# Remote control toy robot with dart launcher

**Who and why**
- Children of six and over who want a robot that moves about the room, poses and shoots, worked from a handheld remote.
- The set is one humanoid robot, its remote and five soft-tipped darts.

**Play**
- It glides over the floor at 0.15 m/s or more, steers, and can shuffle as if stepping.
- Each arm rises from hanging to level within one second, and stays up without power.
- One arm fires the five darts (5 g together) one at a time, at no more than 0.08 J each.
- The eyes light up and it plays sounds. The head can be posed by hand.
- The remote gives 27 commands.

**Size and mass**
- Robot standing straight with its arms down: at most 330 mm wide, 150 mm deep and 370 mm high.
- Remote: at most 150 x 100 x 35 mm.
- Whole set with the remote's cells: at most 1.2 kg.

**Power**
- Robot: 3.7 V nominal, 3 W on average, 40 minutes of play on a charge.
- It recharges from any 5 V USB supply through our lead, which ends in a 3.5 x 1.35 mm barrel plug.
- Remote: two AA cells (IEC R6, 14.5 x 50.5 mm), which can be reached only with a tool. Opening it must not set any small part loose.

**Rough handling**
- 70 N downward pull on the hand.
- 50 N push on the chest button.
- A child will force a powered arm by hand; the drive must survive it.

**Environment and standards**
- Dry rooms, hard floors, 5 to 35 °C.
- ISO 8124-1.

**Volume**
- 60,000 sets a year.

Processes and suppliers are open.

## Design

## What the brief loads

Three things set the sizes. The robot has to carry itself, which I estimate at 0.9 kg, with 0.13 kg for the remote. The shoulder has to lift an arm of about 110 g whose centre lies at most 80 mm out: 0.11 x 9.81 x 0.08 = 0.09 N m. And children pull: 10 N at the fingertips, 120 mm from the shoulder's axis, is 1.2 N m, far more than any gear train of this size should hold.

## Stepping without balancing

Real steps mean shifting the weight over one foot. At the mass limit less the remote, with the feet 41 mm from the middle, that takes 1.07 x 9.81 x 0.041 = 0.43 N m in a leg joint, nearly three times what the arm drive gives. Rigid legs on wheels would glide but not shuffle.

So each foot has a driven wheel at the heel and a free idler under the toe, and the legs swing passively. A single hinge would tilt the foot: at 12° the idler, 78 mm from the wheel, would lift 16 mm. A thigh and a parallel link, both 48 mm between pins, keep the sole level. A swing of ±12° moves each foot ±10 mm. Driving one foot while gear drag holds the other makes the stride.

A 0.5 mm wire spring in each link brings the leg back. It gives about 1.0 N at the foot at full stride, against the 0.5 N with which the upper body leans (half of 0.5 kg x 9.81 x tan 12°). The soles ride 1.5 mm above the floor and reach 22 mm past the axles at each end, so they catch a tipping robot.

## Foot drive

A size 130 motor turns at 8,000 rpm. One 10:30 and three 11:30 stages give 61:1, hence 131 rpm on a 28 mm wheel, or 0.19 m/s. The motor's 1.6 mN m becomes about 0.06 N m after losses, or 4.3 N at the tyre. Even with one leg's whole half of the weight on it, the tyre grips with only about 0.8 x 4.4 = 3.5 N, so a blocked robot spins its tyres before it overloads the gears. The tyre is TPE; the idler is bare acetal, so that the toe can skid sideways in a turn.

## An arm that stays up and gives way

A plain spur train could let the arm sink without power. A worm with a lead angle of 4.8° holds it. Worm, 11:40 and 10:32 stages give 349:1, 138°/s and about 0.15 N m, against the 0.09 needed.

The worm can't be driven backward, so a toothed clutch sits after the last gear. Its spring presses with 42 N as the 30° teeth ride out at 8 mm radius. With greased friction of 0.15 that is 0.27 N m on the flanks and about 0.3 with the drag of the sliding dog. This is above the drive's 0.23 N m peak, and the child feels about 2.5 N at the fingertips. A potentiometer on the hub, beyond the clutch, still knows where the arm is after a slip.

## Five darts, one motor

A revolving cylinder has to index each bore exactly. Five separate triggers need five actuators. I fix five bores and turn one single-lobed cam behind them, which lifts five catches in turn. On a 12 mm radius the bores stand 14.1 mm apart, just enough for 14 mm suction cups.

Pushing a dart in cocks its spring by about 7.5 mm, from 1.7 to 4.8 N, which stores 0.024 J. Lifting a loaded catch takes about 3 N. On the lobe's steepest part, with friction, that is 3 N x 5.3 mm x tan 47° = 0.017 N m at the cam; the N20 gearmotor gives 0.08.

## Shells for 60,000 a year

Moulding suits this volume. The large shells are ABS with 2 mm walls, split on one plane so that each half leaves a two-plate mould. Seats for the neck, the arm hubs and the arms' tubes are half-round notches in those halves. Screws enter from behind, or from the inner side of the legs, and each boss stands 1 mm into its mate to set the seam.

Gears, hubs and wheels are acetal, because they run on steel or plastic with only grease. The clutch dog is PA6, so that it doesn't rub acetal on acetal. Visor and face window are smoked polycarbonate, which hides the electronics but passes the eyes' light and the remote's infrared. One gear serves eight places in each robot and one joint cap another eight. Blue areas are separate mouldings; the upper arms and joint caps are painted silver.

## Power and leads

Forty minutes at 3 W is 2.0 Wh. A 3.7 V, 0.7 Ah lithium cell holds 2.6 Wh and weighs 18 g; three AA nickel cells would weigh about 80 g. All drives at their peak, with launcher and speaker, take 4.3 A, and the cell is good for 7 A. Charging at 0.4 A takes about two hours.

The main board stands in the chest with its sockets on its rear face. Leads for different jobs have different plugs, so a swap can't do harm. They run inside neck, hips, thighs and right arm. Where they cross a joint they are tied to a screw boss and left slack; the launcher's lead lies in a loop beside the shoulder hub.

## Remote

Twenty-seven separate switches and caps would be 54 pieces to fit. One silicone mat carries all the keys, each over a carbon pill and a comb on the board. Infrared suits play in one room and needs no pairing. The two AA cells lie side by side behind a door with a hooked tongue and a captive screw.

## Building and opening it

Gearboxes, launcher core, arms, legs and head are built as closed units. Button, cell, arms, gearboxes and head go into the torso front; bracket and board follow. The legs are screwed to the pelvis front, every lead is plugged in on the open back, and the robot is tried before the back shells close it. The torso's glued trims go on last. For service, the pelvis back and then the torso back come off by their screws.

## Check against the brief

- **Robot size:** met, 290 x 131 x 330 mm standing straight, of the 330 x 150 x 370 mm allowed, and under 335 mm high with the visor raised. At full stride the feet span 151 mm.
- **Remote:** met on size, 130 x 86 x 29 mm over the infrared LED and the keys, where 150 x 100 x 35 mm is the limit, with 27 keys.
- **Mass:** 1.03 kg estimated for the set; to be weighed.
- **Speed:** 0.19 m/s at the motor's rated speed, of which the chopping proposed under run time would cost some; to be tested on the floor.
- **Steering and shuffle:** to be tested.
- **Head, eyes and sound:** the neck turns ±30° by hand, and LEDs and a speaker are fitted; to be tested.
- **Arm:** level in 0.71 s at rated speed, within the one second, since the tilted shoulder has to turn 98°; holding, clutch torque and the drive's survival when the arm is forced are to be tested.
- **Darts:** met on energy, since the spring stores only 0.024 J against the 0.08 J limit; firing them one at a time is to be tested.
- **Run time and power:** power is missed for walking without a pause. With the foot motors at full voltage it takes an estimated 0.9 A, or 3.3 W, which is over the 3 W average. A new cell would then last 0.7 / 0.9 h = 47 minutes, against the 40 asked for; to be timed. The controller must chop both foot motors so that walking draws 0.8 A in all (0.8 x 3.7 = 3.0 W), and the cell would last 52 minutes; this isn't in the model yet. It would cost some speed, so the floor test has to show that 0.15 m/s is still reached. Play with pauses is to be tested.
- **Charging:** the socket matches the plug, and the charger takes 0.4 A at 5 V; a full charge from weak supplies is to be tested.
- **70 N pull:** to be tested. The worst sections that I have worked are the wrist's screw boss and the strip above the hand's cross hole, both near 25 MPa, against about 40 for ABS.
- **50 N push:** to be tested. After the switch closes, two posts on its holder take the load.
- **Remote's cells:** met by the screwed door, whose captive screw stays in it when it is opened.
- **ISO 8124-1 and temperature:** to be tested.

Weak spots remain. Steps are timed, not measured, so the robot drifts. The standing foot relies on gear drag. The 1.5 mm under the soles rules out carpet. A 70 N pull backward, which the tension test of ISO 8124-1 can include, would put about 370 N on the arm's stop lug. The lug and the torso rib that it meets must be worked out for this before release, and thickened if they fall short.

design.py (build123d, millimetres) builds the pieces and their assembly, and ends with product, the parts list, where each made piece names the folder of its shop programs. Its other words: bodies: what moves as one, the first standing still; joins: how the copies of a body hold; joints: a tree, each at 0 in the pose drawn; stops: copies that meet at the end of a range; loops: pins that close a linkage; couples: gears, screws, belts and cables; followers: pushed along until they touch; rolls: how it runs on the floor; springs: their two ends; cables: drawn only; order: each copy with the way it comes from, and how far; show: about six seconds of the product at work; along: threaded on before the wire is fixed; beside: lies by the product; yearly: how many are made in a year; spec: the ratings, loads, sizes and flows of such a product; drives: what moves each axis; tools: tool points with their payload. Part 1 of 4:

FILE: design.py
"""Aerla+ remote-control toy robot with dart launcher, infrared remote and five darts."""

import math
from functools import cache
from itertools import accumulate, pairwise

from build123d import *


# ---------------------------------------------------------------- sizes
YEARLY = 60000
FRONT, BACK, OUTER, INNER, LEFT, RIGHT = 1, -1, 1, -1, 1, -1
WALL, THIN, RIB, PLAY, RUN, GLUE = 2, 1.5, 1.2, 0.2, 0.3, 0.05
DRAFT, RIB_DRAFT, PIN_DRAFT, SKIN_DRAFT, SHUT_OFF, WINDOW_LEAN, DEEP = 1, 0.6, 0.2, 2, 5, 3.5, 45
BOSS, PILOT, SCREW_CLEAR, WELL, WELL_BOSS, SPIGOT, SEAT = 5.2, 2.05, 2.9, 5.3, 8, 1, 2.6  # for tapping screws 2.6 x 8
SMALL_BOSS, SMALL_PILOT, SMALL_CLEAR = 4.4, 1.75, 2.4  # for tapping screws 2.2 x 6.5
TRIM, PEG, RELIEF = 1.3, 2.4, 0.8
CORNER, ROOT, SEAT_CORNER = THIN / 2, 0.45, 0.3  # inside radii: between walls, at a boss or flange, and where a part seats
BOARD = 1.6

# Axes: heights above the floor, places beside and behind the middle.
EAR_HEIGHT, BELT_HEIGHT, HIP_HEIGHT, KNEE_HEIGHT = 294, 180, 150, 102
SHOULDER, SHOULDER_TILT = (82, 246), 20
LEG_OUT, HIP_BACK, LINK_OFFSET = 41, -5, (18, -8)
THIGH = HIP_HEIGHT - KNEE_HEIGHT
NECK_TURN, VISOR_LIFT, ARM_BACK, ARM_LIFT, STRIDE = 30, 55, 20, 100, 12

# Head, about the ear axis. Rows are (y, x0, x1, height at +z, height at -z); a dome closes the last one.
HELMET, HELMET_TOP = [(-32.5, -20, 20, 24, 19), (-29, -23.5, 23.5, 27, 22), (-24, -27, 27, 29, 25.5), (-14, -31, 31, 32, 30), (0, -32.5, 32.5, 33.5, 32.5)], 32
VISOR, VISOR_TOP, VISOR_REAR = [(-28, -28, 28, 41, 41), (-20, -33, 33, 43.5, 43.5), (-10, -35.3, 35.3, 45.5, 45.5), (0, -35.8, 35.8, 46, 46)], 36, 7
VISOR_PANEL = (23, 0.4)  # half width and height of its raised middle
VISOR_EDGE = [(42, -34), (42, -11), (33.5, -14.5), (28, -20.5), (20, -24.5, 2), (14.5, -18.5, 2)]
FACE_WINDOW = [(11, -17.5, 9), (20, -10, 8), (21, 5, 3)]
CHIN = [(7, -32, 0.5), (1.5, -19.5, 0.5)]
HEAD_SCREWS = [(16, -24), (-16, -24), (0, 24)]
EAR_D, EAR_FACE = 23, 42.5
EAR_STEM, EAR_NECK, EAR_BOSS, VISOR_STOP, VISOR_PEG = 6, 4.2, (8.4, 33.2), (0, 8.6), 3.2
NECK_D, NECK_FLANGE, NECK_LUG = 22, 28, (18, 6)
EYE_BOARD, EYE_SCREWS, EYE_DEPTH = (-15, 15, -17, 16), [(-9, 12), (9, 12)], 18
EYE_PADS, EYE_PITCH, RECEIVER_AT = (0, -14), 3.6, (0, -7)  # the receiver faces the middle of the face window
SPEAKER_D, SPEAKER_SEAT = 28, -24

# Torso and pelvis
CHEST = [(10, -24, 24, 24, 20), (13, -28.5, 28.5, 30.5, 25), (18, -34, 34, 34.5, 30), (28, -42, 42, 38, 34.5), (42, -49.5, 49.5, 39.5, 36.5), (55, -53, 53, 37, 37),
         (70, -53, 53, 29.5, 36), (80, -50, 50, 22.5, 31), (86, -43.5, 43.5, 16, 23), (91, -29, 29, 8, 12)]
WAIST = [(-14, -25.5, 25.5, 22, 20.5), (-6, -28, 28, 23.6, 22.2), (0, -29, 29, 24.4, 23), (8, -30, 30, 25.5, 24), (22, -30.5, 30.5, 26, 24.5)]
WAIST_BAND = [(9, -31, 31, 26.5, 25), (20, -32.5, 32.5, 28, 26.5)]
WAIST_FLANGE = [(-5.3, -31.5, 31.5, 26, 24.5), (-2.3, -31.5, 31.5, 26, 24.5)]
COLLAR = [(23, 80, 3), (33, 97)]
SHIELD = [(4, 17.5), (13, 24, 20), (22, 37, 30), (27, 52, 30), (26, 77)]
SHIELD_STUD, SHIELD_SEAM = (0, 17.5), [(16.6, 49.5), (21.8, 41), (22.4, 41.6), (17.2, 50.1)]
COLLAR_TRIM = [(28.5, 49, 0.5), (34, 62, 30), (42, 74, 30), (49.5, 84.5), (46, 95), (32.5, 95), (26.8, 84), (26.8, 68)]
BACK_TRIM = [(31, 68, 2), (42, 74), (49.5, 84.5), (46, 95), (32.5, 95), (26.8, 84)]
TRIM_PEGS = {FRONT: [(31, 70.5), (36, 78)], BACK: [(32.5, 72), (36, 78)]}
COLLAR_VENTS = [(35.5, 86), (39.5, 84.5), (43.5, 82.5)]
CRESCENT, CRESCENT_PEGS = [(16, 50, 0.5), (12, 65, 16), (0, 73, 12), (-12, 65, 16), (-16, 50, 0.5), (0, 57, 26)], [(-6, 62), (6, 62)]
BUTTON_AT, BUTTON_D, BUTTON_FACE, BUTTON_FLANGE = (0, 39), 21, 42, 35.4
HOLDER_SCREWS, HOLDER_SEAT, TACT_HEIGHT, TACT_TRAVEL = [(-15.5, 39), (15.5, 39)], 28.9, 5, 0.25
ARMOUR_AT, ARMOUR_TILT, ARMOUR_MOUTH, ARMOUR_HOLE = (81, 63), 30, 13.5, 23.3
ARMOUR = [(-39, -3, 2, 2.5, 2.5), (-37.5, -7, 5, 8, 8), (-33, -13, 9.5, 15, 15), (-25, -19, 15, 21.5, 21.5), (-12, -26, 23, 27, 27), (3, -31, 26, 29, 29),
          (18, -34.5, 22, 28, 28), (30, -32, 15, 24, 24), (39.5, -23, 10, 17, 17), (44, -15, 6, 10, 10), (46.5, -8, 0, 4, 4), (47, -6, -2, 2, 2)]
CAP_AT, CAP_SEAT, CAP_PEG = (77.5, 86), 28.8, 6
TORSO_SCREWS = [(hand * x, y) for x, y in ((93, 99), (68, 38), (22.5, 8)) for hand in (1, -1)]
MAIN_BOARD, MAIN_DEPTH = (-32, 32, 29, 74), 21.5
MAIN_SCREWS = [(hand * x, y) for x, y in ((8, 44), (21, 70.5)) for hand in (1, -1)]
BRACKET = [(11.5, 40.5, 2), (24, 68, 3), (24, 73.7, 2.5), (5, 73.7, 2), (5, 62.5, 2)]
BRACKET_BACK, BRACKET_FOOT, BRACKET_SCREWS = -13, 14, [(0, 55), (12, 68), (-12, 68)]
# The main board's sockets: (ways, place along their edge, direction of the mouth, series). Only leads of one job share a plug, so that no swap does harm
SOCKETS = {"supply": (5, 0, -90, "XH"), "left foot": (2, 12, -90, "PH"), "right foot": (2, -12, -90, "PH"), "left arm": (2, 19.5, -90, "PH"), "right arm": (2, -19.5, -90, "PH"),
           "left sensor": (3, 45, 0, "PH"), "speaker": (2, 53.5, 0, "PicoBlade"), "eyes": (4, 63, 0, "PH"),
           "launcher": (2, 44.5, 180, "EH"), "right sensor": (3, 53.5, 180, "PH"), "button": (2, 62, 180, "ZE")}
CELL, CELL_FOOT, CELL_FACE, CELL_SWELL, STRAP_SCREWS = (30, 32, 10), -11.5, 17, 0.8, [(-19, 0), (19, 0)]
SWITCH_AT, JACK_AT, SWITCH_PITCH, JACK_PITCH = (-13, 60), (12, 60), 3, 4.5  # both stand on the main board
BELT = [(-16.5, -37, 37, 32.6, 28), (-13.5, -38.2, 38.2, 34.3, 30.5), (-8, -37.6, 37.6, 34.5, 30.5), (-5.5, -36, 36, 31, 28.6), (-1, -35, 35, 30, 27.8), (0, -34, 34, 29, 26.8)]
BELT_ARCH, ARCH_FORM = [(17, -8.5), (5, -3.8, 8)], [(-10, -37.4, 37.4, 34.2, 30), (-2, -37, 37, 33.2, 30)]
PELVIS = [(-48, -21, 21, 16, 20), (-45, -25, 25, 22, 25), (-38, -26.3, 26.3, 27.5, 28), (-25, -26.3, 26.3, 31.3, 29), (-11, -26.3, 26.3, 32, 29)]
PELVIS_SHIELD = [(10, -53), (12.5, -46), (14, -35, 20), (20, -26, 20), (25, -22), (25, -12)]
PELVIS_SCREWS, BLOCK_SCREWS = [(32, -10.4), (-32, -10.4)], [(12, -32), (-12, -32)]
BLOCK, BLOCK_FRONT, BLOCK_BACK, BLOCK_SIDE = (-25, 25, -44, -20), 13, -19, 3

# Gears: (module, teeth, shift). Motors
MOTOR_PINION, WHEEL_30, PINION_11, WHEEL_40 = (0.5, 10, 0.3), (0.5, 30, -0.3), (0.5, 11, 0.3), (0.5, 40, -0.3)
ARM_PINION, ARM_GEAR = (0.8, 10, 0.4), (0.8, 32, -0.4)
FACE, PINION_FACE, SHAFT, AXLE, BACKLASH = 3, 5, 2, 3, 0.07
SHAFT_LENGTH, SHAFT_FLOAT, LEAD_IN = 20, 0.7, 0.4  # the seats take the longest pin of ISO 2338
WORM_D, WORM_LENGTH, WORM_SET = 6, 10, 2
MOTOR_D, MOTOR_FLATS, MOTOR_LENGTH, MOTOR_TAGS, MOTOR_RPM = 20, 15, 25, 7, 8000  # size 130

# Shoulder drive, along its axis from the middle of the arm's dome
CASE_PLANE, CASE_ROOM, WORM_OUT, MOTOR_FACE = -45, 7.7, -4, -19.6
CASE_OUTLINE = [(-11.2, 11.2, 10.8), (-11.2, -15.2, 3), (-14.2, -18.2, 1), (-14.2, -44.75), (6.2, -44.75), (6.2, -20), (15.2, -20, 6), (15.2, -6, 5), (11.2, -2, 3), (11.2, 11.2, 10.8)]
CASE_SCREWS = [(-15.4, -10), (10.8, -24.6)]
ARM_GEAR_AT, ARM_GEAR_FACE, DOG, DOG_D, CLUTCH_TOOTH, CLUTCH_FLANK, CLUTCH_SEAT = -18.7, 3.8, 2.5, 22, 1, 30, -1.2
HUB_SEATS, HUB_KEYS, HUB_SQUARE, HUB_ROUND, HUB_WINGS, HUB_COLLAR, SENSOR_AT = ((-21, 10), (2, 14)), (8, 24), 12, 13, (17, 3), 16.5, -24.6
SEAT_RIB, SEAT_CHEEK, KEY_RIB, CLIP_GROOVE, CLIP_T = 1.6, 12, 2, 8, 1
ARM_LUG, ARM_OVERRUN = (24, 5), 5

# Arms. A tube is (middle of its bend from the shoulder, angle at which it enters the forearm).
DOME_R, DOME_RIM, TUBE_R, TUBE_BEND, TUBE_STUB, TUBE_PIN = 25, 6, 14.5, 24, 18.5, 8.5
TUBE_SEAT, TUBE_SEAT_R = 16, TUBE_R + 0.15  # how deep the tube's second seat lies in the forearm, and the radius of both
TUBES = {RIGHT: ((10.5, -31.5), 0), LEFT: ((10, -33.5), 35)}
DOME_SCREW, TUBE_SCREW = (11, 13), 42  # along and above the shoulder's axis, and the angle in the bend
FOREARM = [(-72, -17, 26, 21, 21), (-63, -18.5, 28, 22.5, 22.5), (-48, -21, 30.5, 25, 25), (-29, -21.5, 30, 25, 25), (-10, -18, 26, 22.5, 22.5),
           (0, -14, 22, 19.5, 19.5), (9, -7, 17, 14, 14), (14, 1, 12, 7, 7)]
FOREARM_PANEL = [(36, -8), (22, -9), (10, -18), (11, -26), (-2, -30.5), (1, -44, 20), (13, -61), (36, -63)]
WRIST, WRIST_D, WRIST_RING, WRIST_PIN = (4.5, -72), 18, (45, 7), 8
HAND = [(-10, -2), (11, -2), (13.5, -14, 4), (13, -24, 3), (11.5, -39, 3), (0.5, -49, 1.5), (-6.5, -43, 1.5), (1.5, -34.5), (1.5, -25), (-9, -19, 2)]
FINGERS = [(5, -20), (13.9, -22), (12.3, -39.5, 3), (0.3, -50.3, 1.5), (-7.6, -43.2, 1.5), (0.7, -34.2), (0.7, -23)]
KNUCKLE, KNUCKLE_D, FINGER_SEAMS = (8.5, -19), 7, [((4.2, -24), (4.2, -35)), ((3.8, -36), (-2.8, -44)), ((5.2, -36), (10, -38))]
HAND_CORNER = 3.1  # the room's corners, taken at the skin
THUMB, HAND_DEPTH, HAND_SCREWS = [(-4, -7), (-11, -7), (-18, -15, 3), (-18, -30, 1.5), (-9.5, -31, 1.5), (-8, -21), (-4, -17)], 13, [(3, -13)]
LAUNCHER = [(-74, -27, 27.5, 27, 27), (-72, -28.7, 29.5, 29, 29), (-64, -29, 30, 29.5, 29.5), (-40, -28.3, 29, 28.5, 28.5), (-24, -27.3, 26, 27, 27),
            (-16, -26.5, 23, 25, 25), (-11, -25.5, 21.8, 23.3, 23.3), (-9, -24, 21.3, 22, 22)]
LAUNCHER_COLLAR = [(-16, -20.8, 20.8, 20.8, 20.8), (-1, -19.5, 19.5, 19.5, 19.5)]
BAND = [(-33, -10.3), (-4, -10.3, 40), (15, -14.5, 40), (34, -22), (34, -43), (20, -35, 40), (4, -28, 30), (-8, -26), (-9, -27), (-33, -27)]
BAND_PEGS = [(-12, -19), (12, -23)]
LAUNCHER_PANEL = [(-34, -28), (-4, -28), (-4, -55, 16), (-16, -67, 12), (-34, -68.5)]
LAUNCHER_SCREWS = [(0, -TUBE_PIN), (21.8, -65.8), (-21.8, -65.8)]
MUZZLE_FACE, MUZZLE_D, RIM_D, RIM_FLANGE = -86, 32, 45, 14.5
BORES, BORE_CIRCLE, BORE = 5, 12, 4.7
BORE_ANGLES = [-90 + 360 * k / BORES for k in range(BORES)]
DECK, DECK_R, DECK_T, CATCH_T, COVER_T, CHAMBER, CHAMBER_LENGTH = 25, 23, 1.6, 2.8, 1.2, 6.4, 24
CAM_R, CAM_LIFT, CATCH_W, CATCH_END, CATCH_SPRING, PLUNGER_TRAVEL = 4.6, 1.4, 7.2, 16.3, 4.5, 9
DART_LENGTH, DART_STEM, DART_COLLAR, DART_CUP, DART_SLEEVE = 65, 3.4, 4.4, 14, 12
DART_NECK, DART_BARB, DART_KEY = 2.8, 5.5, (9.6, 1.4)

# Legs, seen from the side: x runs backward and z outward. The thigh is drawn about the hip, the boot about the floor.
THIGH_ROWS = [(-61.5, -3, 3, 13, 13), (-60, -7, 6.5, 15, 15), (-56, -12.5, 10.5, 16.3, 16.3), (-48, -16.5, 15.5, 17, 17), (-44, -17.7, 22, 17.2, 17.3), (-39, -18.6, 27, 17.5, 17.8),
              (-31, -19, 28, 18.3, 20), (-25, -19, 28, 17.8, 20.3), (-19.5, -19, 28, 16.3, 14.5), (-8, -18.5, 28, 13, 14), (2, -17.5, 26.5, 9.7, 14), (8, -15, 20, 8, 13.5),
              (11.5, -8, 9, 7, 12), (12, -5, 5, 6, 10)]
THIGH_PANEL, PANEL_PEGS = [(-10, 8, 9), (14, 8, 11), (18, -34, 9), (-13, -36, 9)], [(10, -9), (7, -27)]
THIGH_SCREWS, WIRE_HOLE, WIRE_WAY = [(-9.5, -13), (-3, -29)], (14.5, 3.5), 7.8  # passes a two-way JST PH plug
HIP_PIN, HIP_ROOT, LINK_PIN, LINK_ROOT, KNEE_PIN, LINK_EYE, LINK_T, LINK_W, LEG_SPRING = 6, 14, 6, 8, 6, 10, 2.6, 11, (-37, -21)
SHIN = [(18, -40, 40, 30, 30), (31, -41, 42, 33, 33), (46, -35, 41, 31.5, 31.5), (56, -31.5, 39.5, 29.8, 29.8), (66, -29, 37, 27.6, 27.6), (76, -27, 33, 24.8, 24.8),
        (91, -25.5, 27, 21.8, 21.8), (98, -25, 26, 21.2, 21.2)]
FOOT = [(1.5, -74, 48, 32.5, 32.5), (5, -77, 51, 35, 35), (12, -78, 52, 36, 36), (24, -75, 51, 35.6, 35.6), (29, -72.5, 47, 34.8, 34.8), (35, -68.5, 28, 32, 32),
        (40, -63.5, 8, 28, 28), (44, -55, -2, 23, 23), (46, -45, -10, 17, 17)]
KNEE_PAD = [(75, -28.5, -22, 2.5, 2.5), (79, -30.5, -18, 7.5, 7.5), (86, -32.5, -14, 12, 12), (98.5, -34.5, -12, 15, 15), (108.5, -33, -12, 13, 13)]
KNEE_FACETS = [((-34.4, 98.5, 0), (-1, 0.5, 0.04)), ((-31, 98.5, 10), (-0.74, 0.28, 0.6))]  # a point and the outward direction of each
TOE_PLATE, INSTEP_BLOCK = (12.5, 10.5, 18), [(-49, 42), (-47, 47), (-33.5, 56.5), (-29.5, 56.5), (-36, 42)]
INSTEP_RIBS, SOLE_SEAM = (2.5, 6, 9.5, 13), (-90, 60, 25.6, 27)
TOE_BAND = [(28.5, 0), (39.5, 0), (39.1, 20), (33, 30), (29, 27)]
ANKLE, ANKLE_SEAT, KNEE_SEAT, CAP_D, CAP_RING = (-5, 56), 32.8, 22.4, 21, 15
CHEEK = [(-14, 70, 10), (6, 70, 10), (24, 30), (-33, 30)]
BOOT_SCREWS = [(-21, 70), (-70.5, 18), (45.7, 14), (27.5, 74)]
WHEEL_D, WHEEL_W, TYRE, WHEEL_BACK, IDLER_D, IDLER_W, IDLER_PIN, IDLER_BACK = 28, 12, 3, 26, 20, 14, 30, -52
TRAIN_TILT, FOOT_CASE, FOOT_ROOM, FOOT_STEP, FOOT_EAR_T, FOOT_EARS = 35, 25.2, 17.2, 3.3, 2.8, [(20, 13), (20, -13)]
LID_SCREWS, LID_BOSS, AXLE_ENDS, WHEEL_STUB = [(7, 12), (35, -12)], 4, (-4.5, 30.5), 4

# Remote, about the middle of its face.
REMOTE = [(31, -34), (37, -42, 2), (53, -42, 2), (65, -27, 2), (58, 15.5), (65, 29, 2), (56, 42, 2), (34, 42, 2), (29, 38.5)]
REMOTE_PANEL = [(46, -27), (53, -18), (48.5, 30), (45.5, 33.5)]
REMOTE_FRONT, REMOTE_BACK, KEY_TOP, MAT, STATUS_LED = 8.5, 19, 10, 1, (0, 30)
REMOTE_SCREWS = [(hand * x, y) for x, y in ((54.5, 29.3), (55, -28)) for hand in (1, -1)]
REMOTE_BOARD, KEY_WEB, KEY_TRAVEL, KEY_VENT = (-50, 50, -28, 35), 0.3, 0.5, (1.5, 0.3)
KEYBOARD_PINS, KEYBOARD_POSTS = [(-46, -5), (46, -5)], [(-16, 30), (16, 30), (-44, 26), (44, 26), (-30, -25), (30, -25), (0, -25), (0, 16)]
BAY, BAY_FLOOR = (-27.5, 27.5, -19, 11), -2.6  # two IEC R6 cells
DOOR_ENDS, DOOR_SCREW, DOOR_SUNK, DOOR_BOSS, DOOR_TONGUE, RETAINER = (-35, 39.5), (34.5, -4), 2.3, 3.6, (2.2, 12), (5.5, 0.5)
PILL = (4, 0.5)
REMOTE_PADS = {"minus": (-40, -11.5), "plus": (-40, -2), "anode": (-6, 22), "cathode": (6, 22)}
REMOTE_AT, REMOTE_TURN = (59, -200), -18


# ---------------------------------------------------------------- shapes that many pieces use
# A moulding is drawn with its mould's pull along z. A shell is its skin less its room, and parts from its mate at z = 0.
ADD, CUT, KEEP = Mode.ADD, Mode.SUBTRACT, Mode.INTERSECT
BASE = (Align.CENTER, Align.CENTER, Align.MIN)


def sin(angle):
    return math.sin(math.radians(angle))


def cos(angle):
    return math.cos(math.radians(angle))


def tan(angle):
    return math.tan(math.radians(angle))


def polar(radius, angle, centre=(0, 0)):
    return (centre[0] + radius * cos(angle), centre[1] + radius * sin(angle))


def flipped(points):
    """The same outline on the other side of the y axis."""
    return [(-x, *rest) for x, *rest in reversed(points)]


def both(points):
    """A whole outline from its right half."""
    return points + flipped([p for p in points if p[0]])


def oblong(x0, x1, y0, y1, r=0):
    return [(x0, y0, r), (x1, y0, r), (x1, y1, r), (x0, y1, r)]


def outline(points, z=0, grow=0):
    """A closed wire through corners (x, y) or (x, y, radius), moved outward by grow."""
    spots = [Vector(p[0], p[1], z) for p in points]
    hand = math.copysign(1, sum(a.X * b.Y - b.X * a.Y for a, b in pairwise(spots + spots[:1])))
    corners = []
    for k, spot in enumerate(spots):
        into, out = (spot - spots[k - 1]).normalized(), (spots[(k + 1) % len(spots)] - spot).normalized()
        turn = math.atan2(into.cross(out).Z, into.dot(out))
        spot += (into + out).cross(Vector(0, 0, hand)) * (grow / (1 + into.dot(out)))
        r = points[k][2] if len(points[k]) > 2 else 0
        r = r and max(r + grow * hand * math.copysign(1, turn), 0.2)
        leg, rise = r * math.tan(abs(turn) / 2), r / math.cos(turn / 2) - r
        corners.append([spot - into * leg, spot + (out - into).normalized() * rise, spot + out * leg] if r else [spot])
    edges = []
    for corner, following in pairwise(corners + corners[:1]):
        edges += [Edge.make_three_point_arc(*corner)] if len(corner) > 1 else []
        edges.append(Edge.make_line(corner[-1], following[0]))
    return Wire(edges)


def prism(points, z0, z1, draft=DRAFT, grow=0):
    """An outline at z0, drawn to z1; it narrows by the draft, or widens if that is negative."""
    if not draft:
        return Solid.extrude(Face(outline(points, z0, grow)), (0, 0, z1 - z0))
    return Solid.make_loft([outline(points, z0, grow), outline(points, z1, grow - abs(z1 - z0) * tan(draft))], ruled=True)


def post(at, d, z0, z1, draft=DRAFT):
    """A round post, d across at z0, drawn to z1 like a prism."""
    plane, length = Plane((*at, z0), x_dir=(0.6, 0.8, 0), z_dir=(0, 0, z1 - z0)), abs(z1 - z0)
    return Solid.make_cone(d / 2, d / 2 - length * tan(draft), length, plane) if draft else Solid.make_cylinder(d / 2, length, plane)


def rib(a, b, z0, z1, thick=RIB):
    """A rib from a to b with its edge at z0, thickening toward the wall at z1."""
    angle = math.degrees(math.atan2(b[1] - a[1], b[0] - a[0]))
    return prism([polar(thick / 2, angle + turn, end) for end, turn in ((a, 90), (a, -90), (b, -90), (b, 90))], z0, z1, -RIB_DRAFT)


def turned(profile, at=(0, 0)):
    """A body of revolution about z through (radius, z) or (radius, z, corner radius)."""
    return Solid.revolve(Plane.XZ * Face(outline(profile)), 360, Axis.Z).moved(Location((*at, 0), 53))


def lying(profile, side, place=Location()):
    """The half on one side of z = 0 of a body of revolution about y through (radius, y)."""
    return place * Solid.revolve(Face(outline(profile)), 180, Axis((0, 0, 0), (0, -side, 0)))


def round_way(r, y0, y1, side, place=Location()):
    """Half of a round opening along y, for a room. Its ends lean, for there core and cavity shut on each other."""
    lean = r * tan(SHUT_OFF)
    bore = lying([(0, y0 - r), (r, y0 - r), (r, y1 + r), (0, y1 + r)], side)
    return place * (bore & prism(oblong(-2 * r, 2 * r, y0 - lean, y1 + lean), 0, side * 2 * r, SHUT_OFF)).solid()


def domed(rows, depth):
    """The rows, closed beyond the last one by a dome that is a little fuller than an ellipse."""
    y, *sizes = rows[-1]
    return rows + [(y + depth * sin(a) ** 0.88, *(size * cos(a) ** 0.88 for size in sizes)) for a in (18, 37, 54, 68, 79, 87)]


def disc(at, r):
    """A round outline."""
    return [(*polar(r * 2 ** 0.5, 45 + 90 * k, at), r * 0.98) for k in range(4)]


def turned_outline(points, angle, at=(0, 0)):
    return [(at[0] + x * cos(angle) - y * sin(angle), at[1] + x * sin(angle) + y * cos(angle), *rest) for x, y, *rest in points]


def stop_slot(radius, angle, swing, pin):
    """The slot for a pin that swings this far each way about the origin; its ends are the stops."""
    half, reach = pin / 2 + 0.05, radius * sin(swing)
    return turned_outline(oblong(radius * cos(swing) - half - 0.2, radius + half + 0.2, -reach - half, reach + half, half), angle)


def faired(rows, count=480):
    """Rows at even steps, on curves that pass through the given ones and never overshoot them."""
    steps = [math.hypot(b[0] - a[0], max(abs(v - u) for u, v in zip(a[1:], b[1:]))) for a, b in pairwise(rows)]
    rates = [[(v - u) / h for u, v in zip(a, b)] for (a, b), h in zip(pairwise(rows), steps)]
    slopes = [rates[0], *([2 * p * q / (p + q) if p * q > 0 else 0 for p, q in zip(a, b)] for a, b in pairwise(rates)), rates[-1]]
    run, fine = [0, *accumulate(steps)], []
    for i in range(count + 1):
        s = run[-1] * i / count
        k = min(sum(s >= r for r in run), len(steps)) - 1
        t, h = (s - run[k]) / steps[k], steps[k]
        fine.append([(1 + 2 * t) * (1 - t) ** 2 * a + t * (1 - t) ** 2 * h * p + t * t * (3 - 2 * t) * b + t * t * (t - 1) * h * q
                     for a, b, p, q in zip(rows[k], rows[k + 1], slopes[k], slopes[k + 1])])
    return fine


def body(rows, side, wall=0, full=(0.55, 0.55), sections=16):
    """The half on one side of z = 0 of a smooth body along y, wall inside its skin. Rows: (y, x0, x1, height at +z, height at -z).
    full: how far the section fills its corners along x and z, from 0.55 (an ellipse) to 1. Sides and ends have draft."""
    fine = faired(rows)
    first, last, arches = fine[0][0], fine[-1][0], []
    for row in fine[::(len(fine) - 1) // sections]:
        share = (row[0] - first) / (last - first)
        y = row[0] + wall * (1 - 2 * share)
        near = [(r, math.copysign(math.sqrt(max(wall ** 2 - (r[0] - y) ** 2, 0)), wall)) for r in fine if abs(r[0] - y) <= abs(wall) + 1e-9]
        x0, x1, high = (way * (min if wall > 0 else max)(way * r[k] - depth for r, depth in near) for k, way in ((1, -1), (2, 1), (3 if side > 0 else 4, 1)))
        middle, half, lean = (x0 + x1) / 2, (x1 - x0) / 2, high * full[1] * tan(SKIN_DRAFT)
        poles = [(half, 0), (half - lean, high * full[1]), ((half - lean) * full[0], high)]
        poles = [(middle + x, y + z * tan(DRAFT) * (1 - 2 * share), side * z) for x, z in poles + flipped(poles)]
        arches.append(Edge.make_bspline(poles, [0, 0, 0, 0, 1, 1, 2, 2, 2, 2], 3))
    skin = Shell.make_loft([Wire(arch) for arch in arches]).face()
    rims, ends = skin.edges().sort_by(lambda e: abs(e.center().Z))[:2], skin.edges().sort_by(lambda e: abs(e.center().Z))[2:]
    chords = [Edge.make_line(end @ 0, end @ 1) for end in ends]
    return Solid(Shell([skin, Face(Wire([*rims, *chords])), *(Face(Wire([end, chord])) for end, chord in zip(ends, chords))])).fix()


def boss(at, z0, z1, d=BOSS, hole=PILOT):
    """A hollow boss from its end at z0 to the wall at z1."""
    lean = abs(z1 - z0) * tan(RIB_DRAFT)
    return turned([(hole / 2, z0), (d / 2, z0), (d / 2 + lean, z1), (hole / 2 - lean, z1)], at)


def lead_in(at, d, z, way):
    """The chamfer at a hole's mouth, which lies at z; the hole runs on toward way."""
    return turned([(0, z), (d / 2 + LEAD_IN, z), (d / 2 - LEAD_IN / 2, z + way * 1.5 * LEAD_IN), (0, z + way * 1.5 * LEAD_IN)], at)


def small_boss(at, z0, z1):
    return boss(at, z0, z1, SMALL_BOSS, SMALL_PILOT)


def screw_posts(spots, side, entry=-1):
    """What stands in a room for the screws that close it: bosses, and on the side where they go in, wells with a recess for the boss."""
    if side != entry:
        return [boss(at, -side * SPIGOT, side * DEEP) for at in spots]
    recess, r = BOSS / 2 + PLAY / 2, WELL_BOSS / 2
    return [turned([(0, side * SPIGOT), (recess, side * SPIGOT), (recess + 0.1, -side), (r, -side), (r + DEEP * tan(RIB_DRAFT), side * DEEP), (0, side * DEEP)], at) for at in spots]


def screw_seats(spots, side, entry=-1):
    """What those screws need of a skin, and its mode: sunk seats, or the bosses' ends, which stand past the parting and set the halves to each other."""
    if side != entry:
        r, end = BOSS / 2, -side * SPIGOT
        return dict(objects=[turned([(PILOT / 2 + 0.02, 0), (r, 0), (r - 0.02, end * 0.7), (r - 0.3, end), (PILOT / 2 + 0.04, end)], at) for at in spots], mode=ADD)
    r, seat = SCREW_CLEAR / 2, side * SEAT
    return dict(objects=[turned([(0, 0), (r - 0.05, 0), (r, seat), (WELL / 2, seat), (WELL / 2 + DEEP * tan(RIB_DRAFT), side * DEEP), (0, side * DEEP)], at) for at in spots], mode=CUT)


def through(points, side=1, grow=0):
    """A window cut from outside along the pull."""
    return prism(points, side * DEEP, side * 0.5, DRAFT, grow + 0.3)


def peg_holes(spots, side):
    return [post(at, PEG + 0.7, side * DEEP, side * 3, RIB_DRAFT) for at in spots]


def raised(points, form, side=1):
    """A panel of this outline that follows the form."""
    return (prism(points, 0, side * DEEP, RIB_DRAFT) & form).solids()


def sunk(points, form, side=1):
    """What a recess of this outline takes away, down to the form."""
    return prism(points, side * 0.5, side * DEEP, -RIB_DRAFT, -0.3).cut(form).solids()


def trim_tools(points, form, under, pegs, side):
    """Skin and room of a trim that lies on form(under), with pegs that go through the wall."""
    seat = form(side, under)
    tips = [seat.find_intersection_points(Axis((*at, side * DEEP), (0, 0, -side)))[0][0].Z - side * 3.5 for at in pegs]
    with BuildPart() as room:
        add(seat)
        add([post(at, PEG, tip, side * DEEP, -RIB_DRAFT) for at, tip in zip(pegs, tips)], mode=CUT)
    return raised(points, form(side, under - TRIM), side)[0], room.part


def teeth(gear, z0, z1, addendum=0.9):
    """An involute spur gear of 20 degrees with a tooth on +x."""
    module, count, shift = gear
    pitch = module * count / 2
    base, tip, root = pitch * cos(20), pitch + module * (addendum + shift), pitch - module * (1.2 - shift)
    involute = lambda r: math.degrees(math.tan(a := math.acos(min(base / r, 1))) - a)
    half = lambda r: math.degrees((module * (math.pi / 2 + 2 * shift * tan(20)) - BACKLASH) / (2 * pitch)) + involute(pitch) - involute(r)
    start, edges = max(base, root), []
    for k in range(count):
        up, down = ([polar(r, 360 * k / count + way * half(r)) for r in (root, start, (start + tip) / 2, tip)] for way in (-1, 1))
        edges += [Edge.make_line(*flank[:2]) for flank in (up, down) if start > root]
        edges += [Edge.make_three_point_arc(*up[1:]), Edge.make_line(up[3], down[3]), Edge.make_three_point_arc(*down[1:]),
                  Edge.make_line(down[0], polar(root, 360 * (k + 1) / count - half(root)))]
    return Solid.extrude(Face(Wire(edges)), (0, 0, z1 - z0)).moved(Pos(0, 0, z0))


def centres(a, b):
    return a[0] * (a[1] + b[1]) / 2


def meshed(a, turn, toward, b):
    """The angle of gear b, which lies in the direction toward from gear a, when a stands at turn."""
    return toward + 180 + 180 / b[1] - (turn - toward) * a[1] / b[1]


def edges_at(shape, z):
    """Its edges that lie flat at this height."""
    return [edge for edge in shape.edges() if all(abs((edge @ t).Z - z) < 0.001 for t in (0, 0.5, 1))]


def upright(shape):
    """Its edges along the pull at which two faces meet in a crease."""
    creases = []
    for edge in (edge for edge in shape.edges() if abs((edge % 0.5).Z) > 0.9):
        normals = [face.normal_at(edge @ 0.5) for face in shape.faces() if edge in face.edges()]
        creases += [edge] * (normals[0].get_angle(normals[-1]) > 30)
    return creases


def blunt(solid, z, r):
    """The solid with its edges at this height rounded."""
    return solid.fillet(r, edges_at(solid, z))


def rooted(at, d, z0, z1, r=ROOT, draft=RIB_DRAFT):
    """A post, d across at its end at z0, that thickens toward the wall at z1 and runs into it with a radius."""
    foot, inside = d / 2 + abs(z1 - z0) * tan(draft), z1 + math.copysign(0.3, z1 - z0)
    return turned([(0, z0), (d / 2, z0), (foot, z1, r), (foot + r + 0.1, z1), (foot + r + 0.1, inside), (0, inside)], at)


def shell(skin, room):
    with BuildPart() as part:
        add(skin)
        add(room, mode=CUT)
    return part.part


def other_hand(piece, plane=Plane.XY):
    with BuildPart() as part:
        add(piece)
        mirror(about=plane, mode=Mode.REPLACE)
    return part.part


# ---------------------------------------------------------------- head
NECK_FLOOR = BELT_HEIGHT + COLLAR[0][1] - EAR_HEIGHT
NECK_TOP, NECK_END = NECK_FLOOR - WALL - 0.4, NECK_FLOOR - WALL - 2.6


@cache
def helmet(side, wall=0):
    return body(domed(HELMET, HELMET_TOP), side, wall, (0.6, 0.6))


@cache
def head_skin(side):
    r, flange, (lug, lug_half) = NECK_D / 2, NECK_FLANGE / 2, NECK_LUG
    backing, reach = EAR_BOSS[0] / 2, EAR_BOSS[1] - 0.05
    with BuildPart() as skin:
        add(helmet(side))
        add(lying([(0, -31), (r, -31), (r, NECK_TOP + 0.1), (flange, NECK_TOP - 0.1), (flange, NECK_END + 0.3), (r - 3, NECK_END - 0.1), (0, NECK_END - 0.1)], side))
        add(prism(oblong(r - 2, lug, NECK_END + 0.35, NECK_TOP - 0.2), 0, side * lug_half, RIB_DRAFT))  # meets the neck's stops
        add(lying([(0, -reach - 0.1), (backing, -reach), (backing, reach), (0, reach + 0.1)], side, Rot(0, 0, 90)))  # backs the visor against its foam washers
        if side == FRONT:
            add(raised(both(CHIN), helmet(side, -RELIEF)))
            add(through(both(FACE_WINDOW)), mode=CUT)
        else:
            holes = [(0, 0), *(polar(radius, 60 * k + turn) for radius, turn in ((4.5, 0), (8, 30), (9.5, 0)) for k in range(6))]
            add([post(at, 1.9, -35, -25) for at in holes], mode=CUT)  # sound holes
        add(**screw_seats(HEAD_SCREWS, side))
    return skin.part


@cache
def head_room(side):
    bore, seat = NECK_D / 2 - WALL, SPEAKER_D / 2 + GLUE
    with BuildPart() as room:
        add(helmet(side, WALL))
        add(lying([(0, -28), (bore, -28), (bore, NECK_END - 2), (0, NECK_END - 2.5)], side))
        add([round_way(d / 2 + GLUE, -34, 34, side, Location(at, 90)) for at, d in (((0, 0), EAR_NECK), (VISOR_STOP, VISOR_PEG + 0.1))])
        add(screw_posts(HEAD_SCREWS, side), mode=CUT)
        if side == FRONT:
            add([small_boss(at, EYE_DEPTH, DEEP) for at in EYE_SCREWS], mode=CUT)
        else:
            add(turned([(seat - 1.4, -35), (seat - 1.2, SPEAKER_SEAT), (seat, SPEAKER_SEAT), (seat + 0.05, SPEAKER_SEAT + 2.2), (seat + RIB, SPEAKER_SEAT + 2.2), (seat + RIB + 0.2, -35)]), mode=CUT)
    return room.part


def make_head_front():
    return shell(head_skin(FRONT), head_room(FRONT))


def make_head_back():
    return shell(head_skin(BACK), head_room(BACK))


def face_window_tools():
    with BuildPart() as skin:
        add(prism(both(FACE_WINDOW), 0, DEEP, RIB_DRAFT, 1.8))
        add(helmet(FRONT, WALL + GLUE), mode=KEEP)
    return skin.part, helmet(FRONT, WALL + GLUE + TRIM)


def make_face_window():
    return shell(*face_window_tools())


def visor_tools():
    """The visor parts at its rear edge, VISOR_REAR behind the ear axis."""
    rows = domed(VISOR, VISOR_TOP)
    with BuildPart() as room:
        add(body(rows, FRONT, THIN, (0.64, 0.64)))
        add(prism(both(VISOR_EDGE), 0, 50, 3, 1.3))
    with BuildPart() as skin:
        add(body(rows, FRONT, 0, (0.64, 0.64)))
        add(prism(oblong(-VISOR_PANEL[0], VISOR_PANEL[0], -26, 45), 0, 50, RIB_DRAFT) & body(rows, FRONT, -VISOR_PANEL[1], (0.64, 0.64)))
    return skin.part, room.part


def visor_cores(hand):
    """The pivot's hole and the stop's slot, which a slide forms from each side"""
    slot = stop_slot(VISOR_STOP[1], 90 + hand * VISOR_LIFT / 2, VISOR_LIFT / 2, VISOR_PEG)
    return [Location((0, 0, VISOR_REAR), (0, hand * 90, 0)) * core for core in (post((0, 0), EAR_STEM + PLAY, 31, 40, -RIB_DRAFT), prism(slot, 31, 40, -RIB_DRAFT))]


def make_visor():
    with BuildPart() as visor:
        add(shell(*visor_tools()))
        add(visor_cores(LEFT) + visor_cores(RIGHT), mode=CUT)
    return visor.part


EAR_END, EAR_SEAT, EAR_RIM, EAR_SHOULDER = (x - EAR_FACE for x in (29, EAR_BOSS[1], 36.2, 37))


def make_ear_disc():
    """The dish is at z = 0. The stem is the visor's pivot and seats on the helmet, the shoulder squeezes a foam washer on the visor, and the peg ends its lift."""
    r, stem, neck = EAR_D / 2, EAR_STEM / 2, EAR_NECK / 2
    with BuildPart() as ear:
        add(turned([(0, -0.6), (3.5, -0.6), (4, -1.2), (7.5, -1.2), (8.3, 0), (r - 1.2, 0), (r - 0.1, -1.2), (r, EAR_RIM), (r - THIN, EAR_RIM), (r - THIN - 0.1, -2.8), (5.6, -2.8),
                    (5.5, EAR_SHOULDER), (stem, EAR_SHOULDER), (stem - 0.05, EAR_SEAT), (neck, EAR_SEAT), (neck - 0.03, EAR_END + 0.3), (neck - 0.3, EAR_END), (1, EAR_END), (0.88, -2.8), (0, -2.8)]))
        add([post(VISOR_STOP, VISOR_PEG, EAR_END, -2.5, -RIB_DRAFT), prism(oblong(-1.3, 1.3, VISOR_STOP[1], r - 0.8), EAR_RIM + 0.1, -2.5, -RIB_DRAFT)])
    return ear.part


def circuit_board(size, screws, corner=2):
    x0, x1, y0, y1 = size
    with BuildPart() as board:
        with BuildSketch():
            with Locations(((x0 + x1) / 2, (y0 + y1) / 2)):
                RectangleRounded(x1 - x0, y1 - y0, corner)
            with Locations(*screws):
                Circle(SMALL_CLEAR / 2, mode=CUT)
        extrude(amount=BOARD)
    return board.part


def make_eye_board():
    return circuit_board(EYE_BOARD, EYE_SCREWS)


# ---------------------------------------------------------------- torso
SHOULDER_IN_TORSO = (SHOULDER[0], SHOULDER[1] - BELT_HEIGHT)
ARM_DROP = centres(ARM_PINION, ARM_GEAR)
CASE_HALF = CASE_ROOM + THIN
STRAP_AT = CELL_FACE - CELL[2] - CELL_SWELL


def handed(solid, hand):
    """A solid of the robot's left side, for either side."""
    return solid if hand == LEFT else solid.mirror(Plane.YZ)


def at_shoulder(solid, hand):
    """A solid drawn with x along the shoulder axis, put there in the torso."""
    return handed(Location(SHOULDER_IN_TORSO, -SHOULDER_TILT) * solid, hand)


@cache
def chest(side, wall=0):
    return body(CHEST, side, wall, (0.64, 0.62) if side == FRONT else (0.8, 0.8), 20)


@cache
def waist(side, wall=0):
    return body(WAIST, side, wall, (0.7, 0.7), 6)


@cache
def armour(side, wall=0):
    """The left shoulder's armour, with its mouth cut flat, and the two rings that join it to the chest."""
    rings = [(0, 43), (16, 44), (20, 49), (21.5, 50), (21.5, 52), (21, 52.8), (23, 54), (23, 58), (18, 64), (0, 65)] if not wall else [(0, 43), (14, 44), (18.3, 49.5), (19.3, 53.5), (20.8, 55), (20.8, 58), (16, 64), (0, 65)]
    with BuildPart() as form:
        add(Location(ARMOUR_AT, -ARMOUR_TILT) * body(ARMOUR, side, wall, (0.64, 0.64), 20))
        add(Location(ARMOUR_AT, -ARMOUR_TILT) * prism(oblong(ARMOUR_MOUTH - wall, 40, -60, 60), -side, side * DEEP, -DRAFT), mode=CUT)
        add(lying(rings, side, Location((0, ARMOUR_AT[1]), -90)))
        if side == FRONT:
            add(post(CAP_AT, 21 - 2 * wall, CAP_SEAT - wall, 12, -3))
    return form.part.solid()


@cache
def torso_form(side, wall=0):
    with BuildPart() as form:
        add(chest(side, wall))
        add(prism(both(COLLAR), -side, side * DEEP, -DRAFT, wall), mode=CUT)
        add(waist(side, wall))
        add([handed(armour(side, wall), hand) for hand in (LEFT, RIGHT)])
    return form.part


@cache
def torso_skin(side):
    with BuildPart() as skin:
        add(torso_form(side))
        add(body(WAIST_BAND, side, 0, (0.7, 0.7), 2))
        add(body(WAIST_FLANGE, side, 0, (0.8, 0.8), 2))
        if side == FRONT:
            add(raised(both(SHIELD), chest(side, -RELIEF)))
            add(post(SHIELD_STUD, 8, 37, 32, -3))
            add([post((x, y), 2.2, z, 24, -3) for x in (-4.5, 4.5) for y, z in ((1.8, 25.1), (10.7, 27.3))])
            add(prism([(-3, 3.2), (3, 3.2), (5, 7.6), (-5, 7.6)], 25.9, 23.5, -10))
            add([cut for seam in (SHIELD_SEAM, flipped(SHIELD_SEAM)) for cut in sunk(seam, chest(side, -0.3))], mode=CUT)
            add(post(BUTTON_AT, BUTTON_D + 0.7, 43, 30), mode=CUT)
            add([post(at, CAP_PEG, CAP_SEAT + 0.1, 20, RIB_DRAFT) for at in (CAP_AT, *flipped([CAP_AT]))], mode=CUT)
            add(peg_holes(CRESCENT_PEGS, side), mode=CUT)
        else:
            add(through(turned_outline(oblong(-3.4, 3.4, -1.8, 1.8), 0, SWITCH_AT), side), mode=CUT)
            add(post(JACK_AT, 5.8, -40, -30), mode=CUT)
        add(peg_holes(TRIM_PEGS[side] + flipped(TRIM_PEGS[side]), side), mode=CUT)
        add(**screw_seats(TORSO_SCREWS, side))
    return skin.part


def gearbox_cradle(side, hand):
    """Ribs that hold a shoulder gearbox: the front's have cheeks, and the back's press it in"""
    inner, outer, axis = CASE_PLANE - CASE_HALF - 0.1, CASE_PLANE + CASE_HALF + 0.1, -ARM_DROP
    motor = MOTOR_D / 2 + PLAY + THIN - side * hand * WORM_OUT + 0.1
    top, foot = CASE_OUTLINE[0][1] + THIN + 0.1, CASE_OUTLINE[3][1] - THIN - 0.1
    if side == BACK:
        return [rib((outer - 5, axis), (outer, axis), -top, -DEEP), rib((outer - 6, axis + foot + 2.5), (outer, axis + foot + 2.5), -motor, -DEEP)]
    ribs = []
    for y, depth in ((axis, top), (axis + foot + 2.5, motor)):
        ribs += rib((inner - 2.5, y), (outer + (y < axis) * 2.5, y), depth - 5, DEEP).cut(prism(oblong(inner, outer + (y == axis), y - 3, y + 3), depth, 0, -DRAFT)).solids()
    return ribs + [rib((outer - 3, axis + way * end), (outer - 3, axis + way * (end + 2.5)), 1, DEEP) for way, end in ((1, top), (-1, -foot))]


def hub_seats(side):
    """Two ribs with half-round seats for the arm's hub. The inner one also carries the spindle, beside its pinion, and so sets their centres"""
    (inner, d0), (outer, d1) = HUB_SEATS
    neck = SPINDLE_NECK + 0.4 - 2 * (inner - CASE_PLANE - SPINDLE_WHEEL - FACE) * tan(RIB_DRAFT)
    seat = lambda s, y, d: round_way((d + PLAY) / 2, -3, 3, side, Location((s, y, 0), 90))
    return [rib((inner, -ARM_DROP - neck), (inner, d0 / 2 + SEAT_CHEEK), -side * 0.2, side * DEEP, SEAT_RIB).cut(seat(inner, 0, d0), seat(inner, -ARM_DROP, neck)).solid(),
            rib((outer, -d1 / 2 - SEAT_CHEEK), (outer, d1 / 2 + SEAT_CHEEK), -side * 0.2, side * DEEP, SEAT_RIB).cut(seat(outer, 0, d1)).solid()]


def lug_corner(lug, angle):
    """Where the leading corner of a lug (reach, half width) lies when it has turned so far from the parting."""
    return turned_outline([lug], angle)[0]


def arm_stop(side):
    """The rib that the lug on the arm's dome meets a little past each end of the driven range"""
    y, z = lug_corner(ARM_LUG, ARM_OVERRUN + (ARM_BACK if side == FRONT else ARM_LIFT))
    low, high, edge = (y - 3, y + 4, z) if side == FRONT else (y - 7, y, 2.5 - z)
    return prism(oblong(HUB_SEATS[1][0] + 0.6, DOME_RIM - 0.6, low, high), edge, side * DEEP, -RIB_DRAFT)


def pocket(at, size, z0, floor, z1):
    """A socket for a bought part, from its mouth at z0 to its floor, on the wall at z1."""
    points = turned_outline(oblong(-size[0] / 2, size[0] / 2, -size[1] / 2, size[1] / 2), 0, at)
    return prism(points, z0, z1, -RIB_DRAFT, RIB + 0.1).cut(prism(points, floor, z0, -RIB_DRAFT, GLUE)).solid()

@cache
def torso_room(side):
    (stop, stop_face), neck = lug_corner(NECK_LUG, NECK_TURN), COLLAR[0][1]
    with BuildPart() as room:
        add(torso_form(side, WALL))
        add(round_way(NECK_D / 2 + PLAY, neck - 4, neck + 0.5, side))
        add([handed(round_way(ARMOUR_HOLE, 11, 15.2, side, Location(SHOULDER_IN_TORSO, -90 - ARMOUR_TILT)), hand) for hand in (LEFT, RIGHT)])
        add(prism(oblong(-8, 8, -17, -10), 0, side * (9 if side == BACK else 3), 4))  # way for the legs' leads
        add(screw_posts(TORSO_SCREWS, side), mode=CUT)
        for hand in (LEFT, RIGHT):
            add([at_shoulder(support, hand) for support in (*hub_seats(side), *gearbox_cradle(side, hand), arm_stop(side))], mode=CUT)
            sensor = [rib((SENSOR_AT - 1.2, 0), (HUB_SEATS[0][0], 0), side * 6.1, side * DEEP), rib((SENSOR_AT - 1.15, -2), (SENSOR_AT - 1.15, 2), side * 3.6, side * DEEP)]
            add([at_shoulder(keeper, hand) for keeper in sensor], mode=CUT)  # keep the sensor from turning and on its stub
        add(prism(oblong(stop - 1.6, stop + 1.2, neck - 5, neck - 1), side * stop_face, side * DEEP, -RIB_DRAFT), mode=CUT)  # ends the neck's turn
        if side == FRONT:
            add(post(SHIELD_STUD, 4.2, 26, 35))
            add(post(BUTTON_AT, BUTTON_D + 4, BUTTON_FLANGE, DEEP, -DRAFT), mode=CUT)
            add([small_boss(at, HOLDER_SEAT, DEEP) for at in HOLDER_SCREWS] + [small_boss(at, STRAP_AT, DEEP) for at in STRAP_SCREWS], mode=CUT)
            add([rib((x, CELL_FOOT - 2), (x, CELL_FOOT + CELL[1] + 2), CELL_FACE - 5, DEEP).cut(prism(oblong(x - 3, x + 3, CELL_FOOT - 3, CELL_FOOT + CELL[1] + 0.1), CELL_FACE, 0, -DRAFT)).solid() for x in (-5, 5)], mode=CUT)
            add([boss(at, BRACKET_FOOT, DEEP) for at in BRACKET_SCREWS], mode=CUT)
    return room.part


def make_torso_front():
    return shell(torso_skin(FRONT), torso_room(FRONT))


def make_torso_back():
    return shell(torso_skin(BACK), torso_room(BACK))


@cache
def collar_tools(side):
    skin, room = trim_tools(COLLAR_TRIM if side == FRONT else BACK_TRIM, chest, -GLUE, TRIM_PEGS[side], side)
    if side == FRONT:
        skin = skin.cut(*(cut for at in COLLAR_VENTS for cut in sunk(turned_outline(oblong(-1.3, 1.3, -2.3, 2.3), -25, at), chest(side, -0.95))))
    return skin, room


@cache
def make_left_collar_front():
    return shell(*collar_tools(FRONT))


@cache
def make_left_collar_back():
    return shell(*collar_tools(BACK))


def make_right_collar_front():
    return other_hand(make_left_collar_front(), Plane.YZ)


def make_right_collar_back():
    return other_hand(make_left_collar_back(), Plane.YZ)


def crescent_tools():
    return trim_tools(CRESCENT, chest, -RELIEF - GLUE, CRESCENT_PEGS, FRONT)


def make_crescent():
    return shell(*crescent_tools())


BUTTON_RISE = BUTTON_FACE - BUTTON_FLANGE
BUTTON_TRAVEL = round(BUTTON_FLANGE - RIB - HOLDER_SEAT - TACT_HEIGHT + TACT_TRAVEL, 2)


def make_chest_button():
    """z = 0 is the face of its flange, which lies behind the chest."""
    r = BUTTON_D / 2
    with BuildPart() as button:
        add(turned([(0, BUTTON_RISE), (5, BUTTON_RISE - 0.2), (r - 1.2, BUTTON_RISE - 0.8), (r - 0.1, BUTTON_RISE - 1.6), (r, 0), (r + THIN, 0), (r + THIN + 0.05, -RIB), (r - THIN + 0.1, -RIB),
                    (r - THIN - 0.1, BUTTON_RISE - 2.4), (1.6, BUTTON_RISE - 2), (1.5, -RIB), (0, -RIB)]))
    return button.part


def make_switch_holder():
    """Once the switch has closed, the bar gives a little and two posts take a hard push off it"""
    reach = HOLDER_SCREWS[1][0]
    with BuildPart() as holder:
        add(prism(oblong(-reach - 3, reach + 3, -4.5, 4.5, 3), -WALL, 0))
        add(pocket((0, 0), (6, 6), 2.5, 0, -0.5))
        add([prism(oblong(x - 1, x + 1, -3, 3), TACT_HEIGHT - TACT_TRAVEL - RUN, -0.5, -RIB_DRAFT) for x in (-BUTTON_D / 2, BUTTON_D / 2)])
        add([post((x, 0), SMALL_CLEAR, 0.1, -3, RIB_DRAFT) for x in (-reach, reach)] + [post((0, 0), 4, 0.1, -3)], mode=CUT)
    return holder.part


def make_cell_strap():
    reach, cheek = STRAP_SCREWS[1][0], CELL[0] / 2 + 0.1
    with BuildPart() as strap:
        add(prism(oblong(-reach - 2.8, reach + 2.8, -4, 4, 2.7), -THIN, 0))
        add([prism(oblong(x - 0.55, x + 0.55, -3.5, 3.5), 3 + CELL_SWELL, -0.5, -RIB_DRAFT) for x in (-cheek - 0.6, cheek + 0.6)])
        add([post((x, 0), SMALL_CLEAR, 0.1, -3, RIB_DRAFT) for x in (-reach, reach)], mode=CUT)
    return strap.part


def bracket_wells():
    """The hollows of the bracket's legs, down which its screws go."""
    seat = BRACKET_FOOT - SEAT + SPIGOT
    return [post(at, WELL, seat, BRACKET_BACK, -RIB_DRAFT) for at in BRACKET_SCREWS]


def make_board_bracket():
    """Stands on three legs between the gearboxes and carries the main board in the front half, so that all leads are plugged in before the back goes on"""
    recess = BOSS + PLAY
    with BuildPart() as bracket:
        add(prism(both(BRACKET), BRACKET_BACK, BRACKET_BACK + WALL))
        add([post(at, WELL_BOSS, BRACKET_FOOT + SPIGOT, BRACKET_BACK + 1, -RIB_DRAFT) for at in BRACKET_SCREWS])
        add([post(at, SMALL_BOSS, -MAIN_DEPTH, BRACKET_BACK, -RIB_DRAFT) for at in MAIN_SCREWS])
        add(bracket_wells() + [post(at, d, z, BRACKET_FOOT + SPIGOT, -lean) for at in BRACKET_SCREWS for d, z, lean in ((SCREW_CLEAR, BRACKET_FOOT - SEAT, DRAFT), (recess, BRACKET_FOOT, 5))], mode=CUT)
        add([post(at, SMALL_PILOT, -MAIN_DEPTH, BRACKET_BACK, RIB_DRAFT) for at in MAIN_SCREWS], mode=CUT)
        add(prism(oblong(-3.5, 3.5, 43, 48, 1.5), BRACKET_BACK, BRACKET_BACK + WALL, -DRAFT), mode=CUT)  # way for the button's lead
    return bracket.part


def make_shoulder_cap():
    peg = CAP_PEG / 2 - GLUE - 0.01
    with BuildPart() as cap:
        add(turned([(0, 2), (6, 2), (6.3, 2.6), (7.2, 2.6), (7.8, 0), (peg, 0), (peg - 0.03, -2.6), (peg - 0.4, -3.2), (1.6, -3.2), (1.5, 0.2), (0, 0.2)]))
        add(prism(oblong(-6.6, 6.6, -1.7, 1.7), 1.5, 3, 8))
    return cap.part


# ---------------------------------------------------------------- pelvis
@cache
def pelvis(side, wall=0):
    return body(PELVIS, side, wall, (0.88, 0.88), 12)


@cache
def belt(side, wall=0):
    return body(BELT, side, wall, (0.8, 0.8), 16)


@cache
def pelvis_skin(side):
    with BuildPart() as skin:
        add(pelvis(side))
        add(raised(both(PELVIS_SHIELD), pelvis(side, -TRIM), side))
        if side == FRONT:
            add([cut for hand in (LEFT, RIGHT) for cut in sunk(turned_outline(oblong(-5.5, 5.5, -2.8, 2.8, 2.7), hand * -15, (hand * 14.5, -20.5)), pelvis(side, -0.4))], mode=CUT)
            add(raised(both(BELT_ARCH), body(ARCH_FORM, side, 0, (0.8, 0.8), 2)))
        add(belt(side))
        add(**screw_seats(PELVIS_SCREWS, side))
    return skin.part


@cache
def pelvis_room(side):
    x0, x1, y0, y1 = BLOCK
    with BuildPart() as room:
        add(pelvis(side, WALL))
        add(belt(side, WALL))
        waist_way = body([(y, a - PLAY, b + PLAY, up + PLAY, down + PLAY) for y, a, b, up, down in WAIST[1:4]], side, 0, (0.7, 0.7), 4)
        add(waist_way & prism(oblong(-DEEP, DEEP, y1, 2.5), -side, side * DEEP, SHUT_OFF))
        add(prism(oblong(x0 - 3, x1 + 3, y0 - PLAY, y1 + PLAY), (BLOCK_FRONT if side == FRONT else BLOCK_BACK) + side * PLAY, 0, -WINDOW_LEAN))  # windows for the hip block; cavity and core shut on their edges
        add(screw_posts(PELVIS_SCREWS, side), mode=CUT)
        add([rib((x, y + 2.2 if side == FRONT else y1 + 1), (x, WAIST[0][0] - 0.5), side * (BLOCK_FRONT + 0.5), side * DEEP) for x, y in BLOCK_SCREWS], mode=CUT)  # the waist stands on them
        if side == FRONT:
            add([boss(at, BLOCK_FRONT, DEEP) for at in BLOCK_SCREWS], mode=CUT)
            add(prism(both([(13, -9.5), (4.5, -5.7)]), 31.3, 20, -DRAFT))  # cores out the belt's arch
        else:
            x, y = PELVIS_SCREWS[0]
            add([handed(prism(oblong(x - 2.7, x + 8, y - 7, y + 2.7), -SPIGOT - 0.2, -DEEP, -RIB_DRAFT), hand) for hand in (LEFT, RIGHT)], mode=CUT)  # ties the wells to the belt
    return room.part


def make_pelvis_front():
    return shell(pelvis_skin(FRONT), pelvis_room(FRONT))


def make_pelvis_back():
    return shell(pelvis_skin(BACK), pelvis_room(BACK))


HIP_PIN_END = LEG_OUT + 2.8
HIP_FRAME = Location(Plane((0, HIP_HEIGHT - BELT_HEIGHT, -HIP_BACK), x_dir=(0, 0, -1), z_dir=(1, 0, 0)))  # x backward, y up, z toward the robot's left


def hip_block_cores(hand):
    """The holes that each side's slide forms: a pilot and four cores in the hip pin, a core in the link pin and the way for the leads."""
    inside = hand * (BLOCK[1] - BLOCK_SIDE - 0.4)
    holes = [post((0, 0), PILOT + 0.1, hand * (HIP_PIN_END + 0.1), inside, 0.5), post(LINK_OFFSET, 3, hand * (LEG_OUT + 7), inside, RIB_DRAFT), post(WIRE_HOLE, WIRE_WAY, hand * (BLOCK[1] + 1), inside)]
    holes += [post(polar(4.4, a), 2.6, hand * HIP_PIN_END, hand * BLOCK[1], 0.5) for a in (30, 150, 210, 330)]
    return [HIP_FRAME * hole for hole in holes]


def hip_block_room():
    (_, x1, y0, y1), wall, floor = BLOCK, WALL - 0.2, BLOCK_FRONT - WALL
    with BuildPart() as room:
        add(prism(oblong(BLOCK_SIDE - x1, x1 - BLOCK_SIDE, y0 + wall, y1 - wall, CORNER + 0.4), BLOCK_BACK, floor, RIB_DRAFT))
        under = HIP_HEIGHT - BELT_HEIGHT - HIP_ROOT / 2
        add(rib((-x1, under), (x1, under), -HIP_BACK - HIP_ROOT / 2, BLOCK_FRONT, wall), mode=CUT)  # with the top wall, it ties the two hip pins together
        fillet(edges_at(room.part, floor), CORNER)
        add(prism(oblong(-8, 8, y1 - 5, y1 + 2), BLOCK_BACK, 0, SHUT_OFF))  # way for the legs' leads
        add([post(at, SCREW_CLEAR + 0.1, BLOCK_FRONT - 3, BLOCK_FRONT) for at in BLOCK_SCREWS])
    return room.part


def stepped_pin(at, root, step, d, end, hand):
    """A pin on the block's side: root across as far as the step, and d across from there to its end."""
    side, r = BLOCK[1], root / 2 + 0.05
    profile = [(0, side - 1), (r + 0.6, side - 1), (r + 0.6, side), (r, side + 0.6), (r - (step - side) * tan(RIB_DRAFT), step), (d / 2, step),
               (d / 2 - (end - step) * tan(RIB_DRAFT), end - 0.4), (d / 2 - 0.4, end), (0, end)]
    return HIP_FRAME * turned([(x, hand * z) for x, z in profile], at)


def make_hip_block():
    """A tub, open to the back, with a stepped pin for the thigh and one for the link on each side"""
    x0, x1, y0, y1 = BLOCK
    lean = (BLOCK_FRONT - BLOCK_BACK) * tan(RIB_DRAFT)
    with BuildPart() as block:
        with BuildSketch(Plane.YZ):
            Polygon((y0, BLOCK_BACK), (y1, BLOCK_BACK), (y1 - lean, BLOCK_FRONT), (y0 + lean, BLOCK_FRONT), align=None)
        extrude(amount=x1, both=True)
        for hand in (LEFT, RIGHT):
            add(stepped_pin((0, 0), HIP_ROOT, LEG_OUT + 0.1, HIP_PIN, HIP_PIN_END, hand))
            add(stepped_pin(LINK_OFFSET, LINK_ROOT, LEG_OUT - LINK_EYE / 2 - PLAY, LINK_PIN, LEG_OUT + LINK_EYE / 2 + 0.5, hand))
            add(hip_block_cores(hand), mode=CUT)
        add(hip_block_room(), mode=CUT)
    return block.part
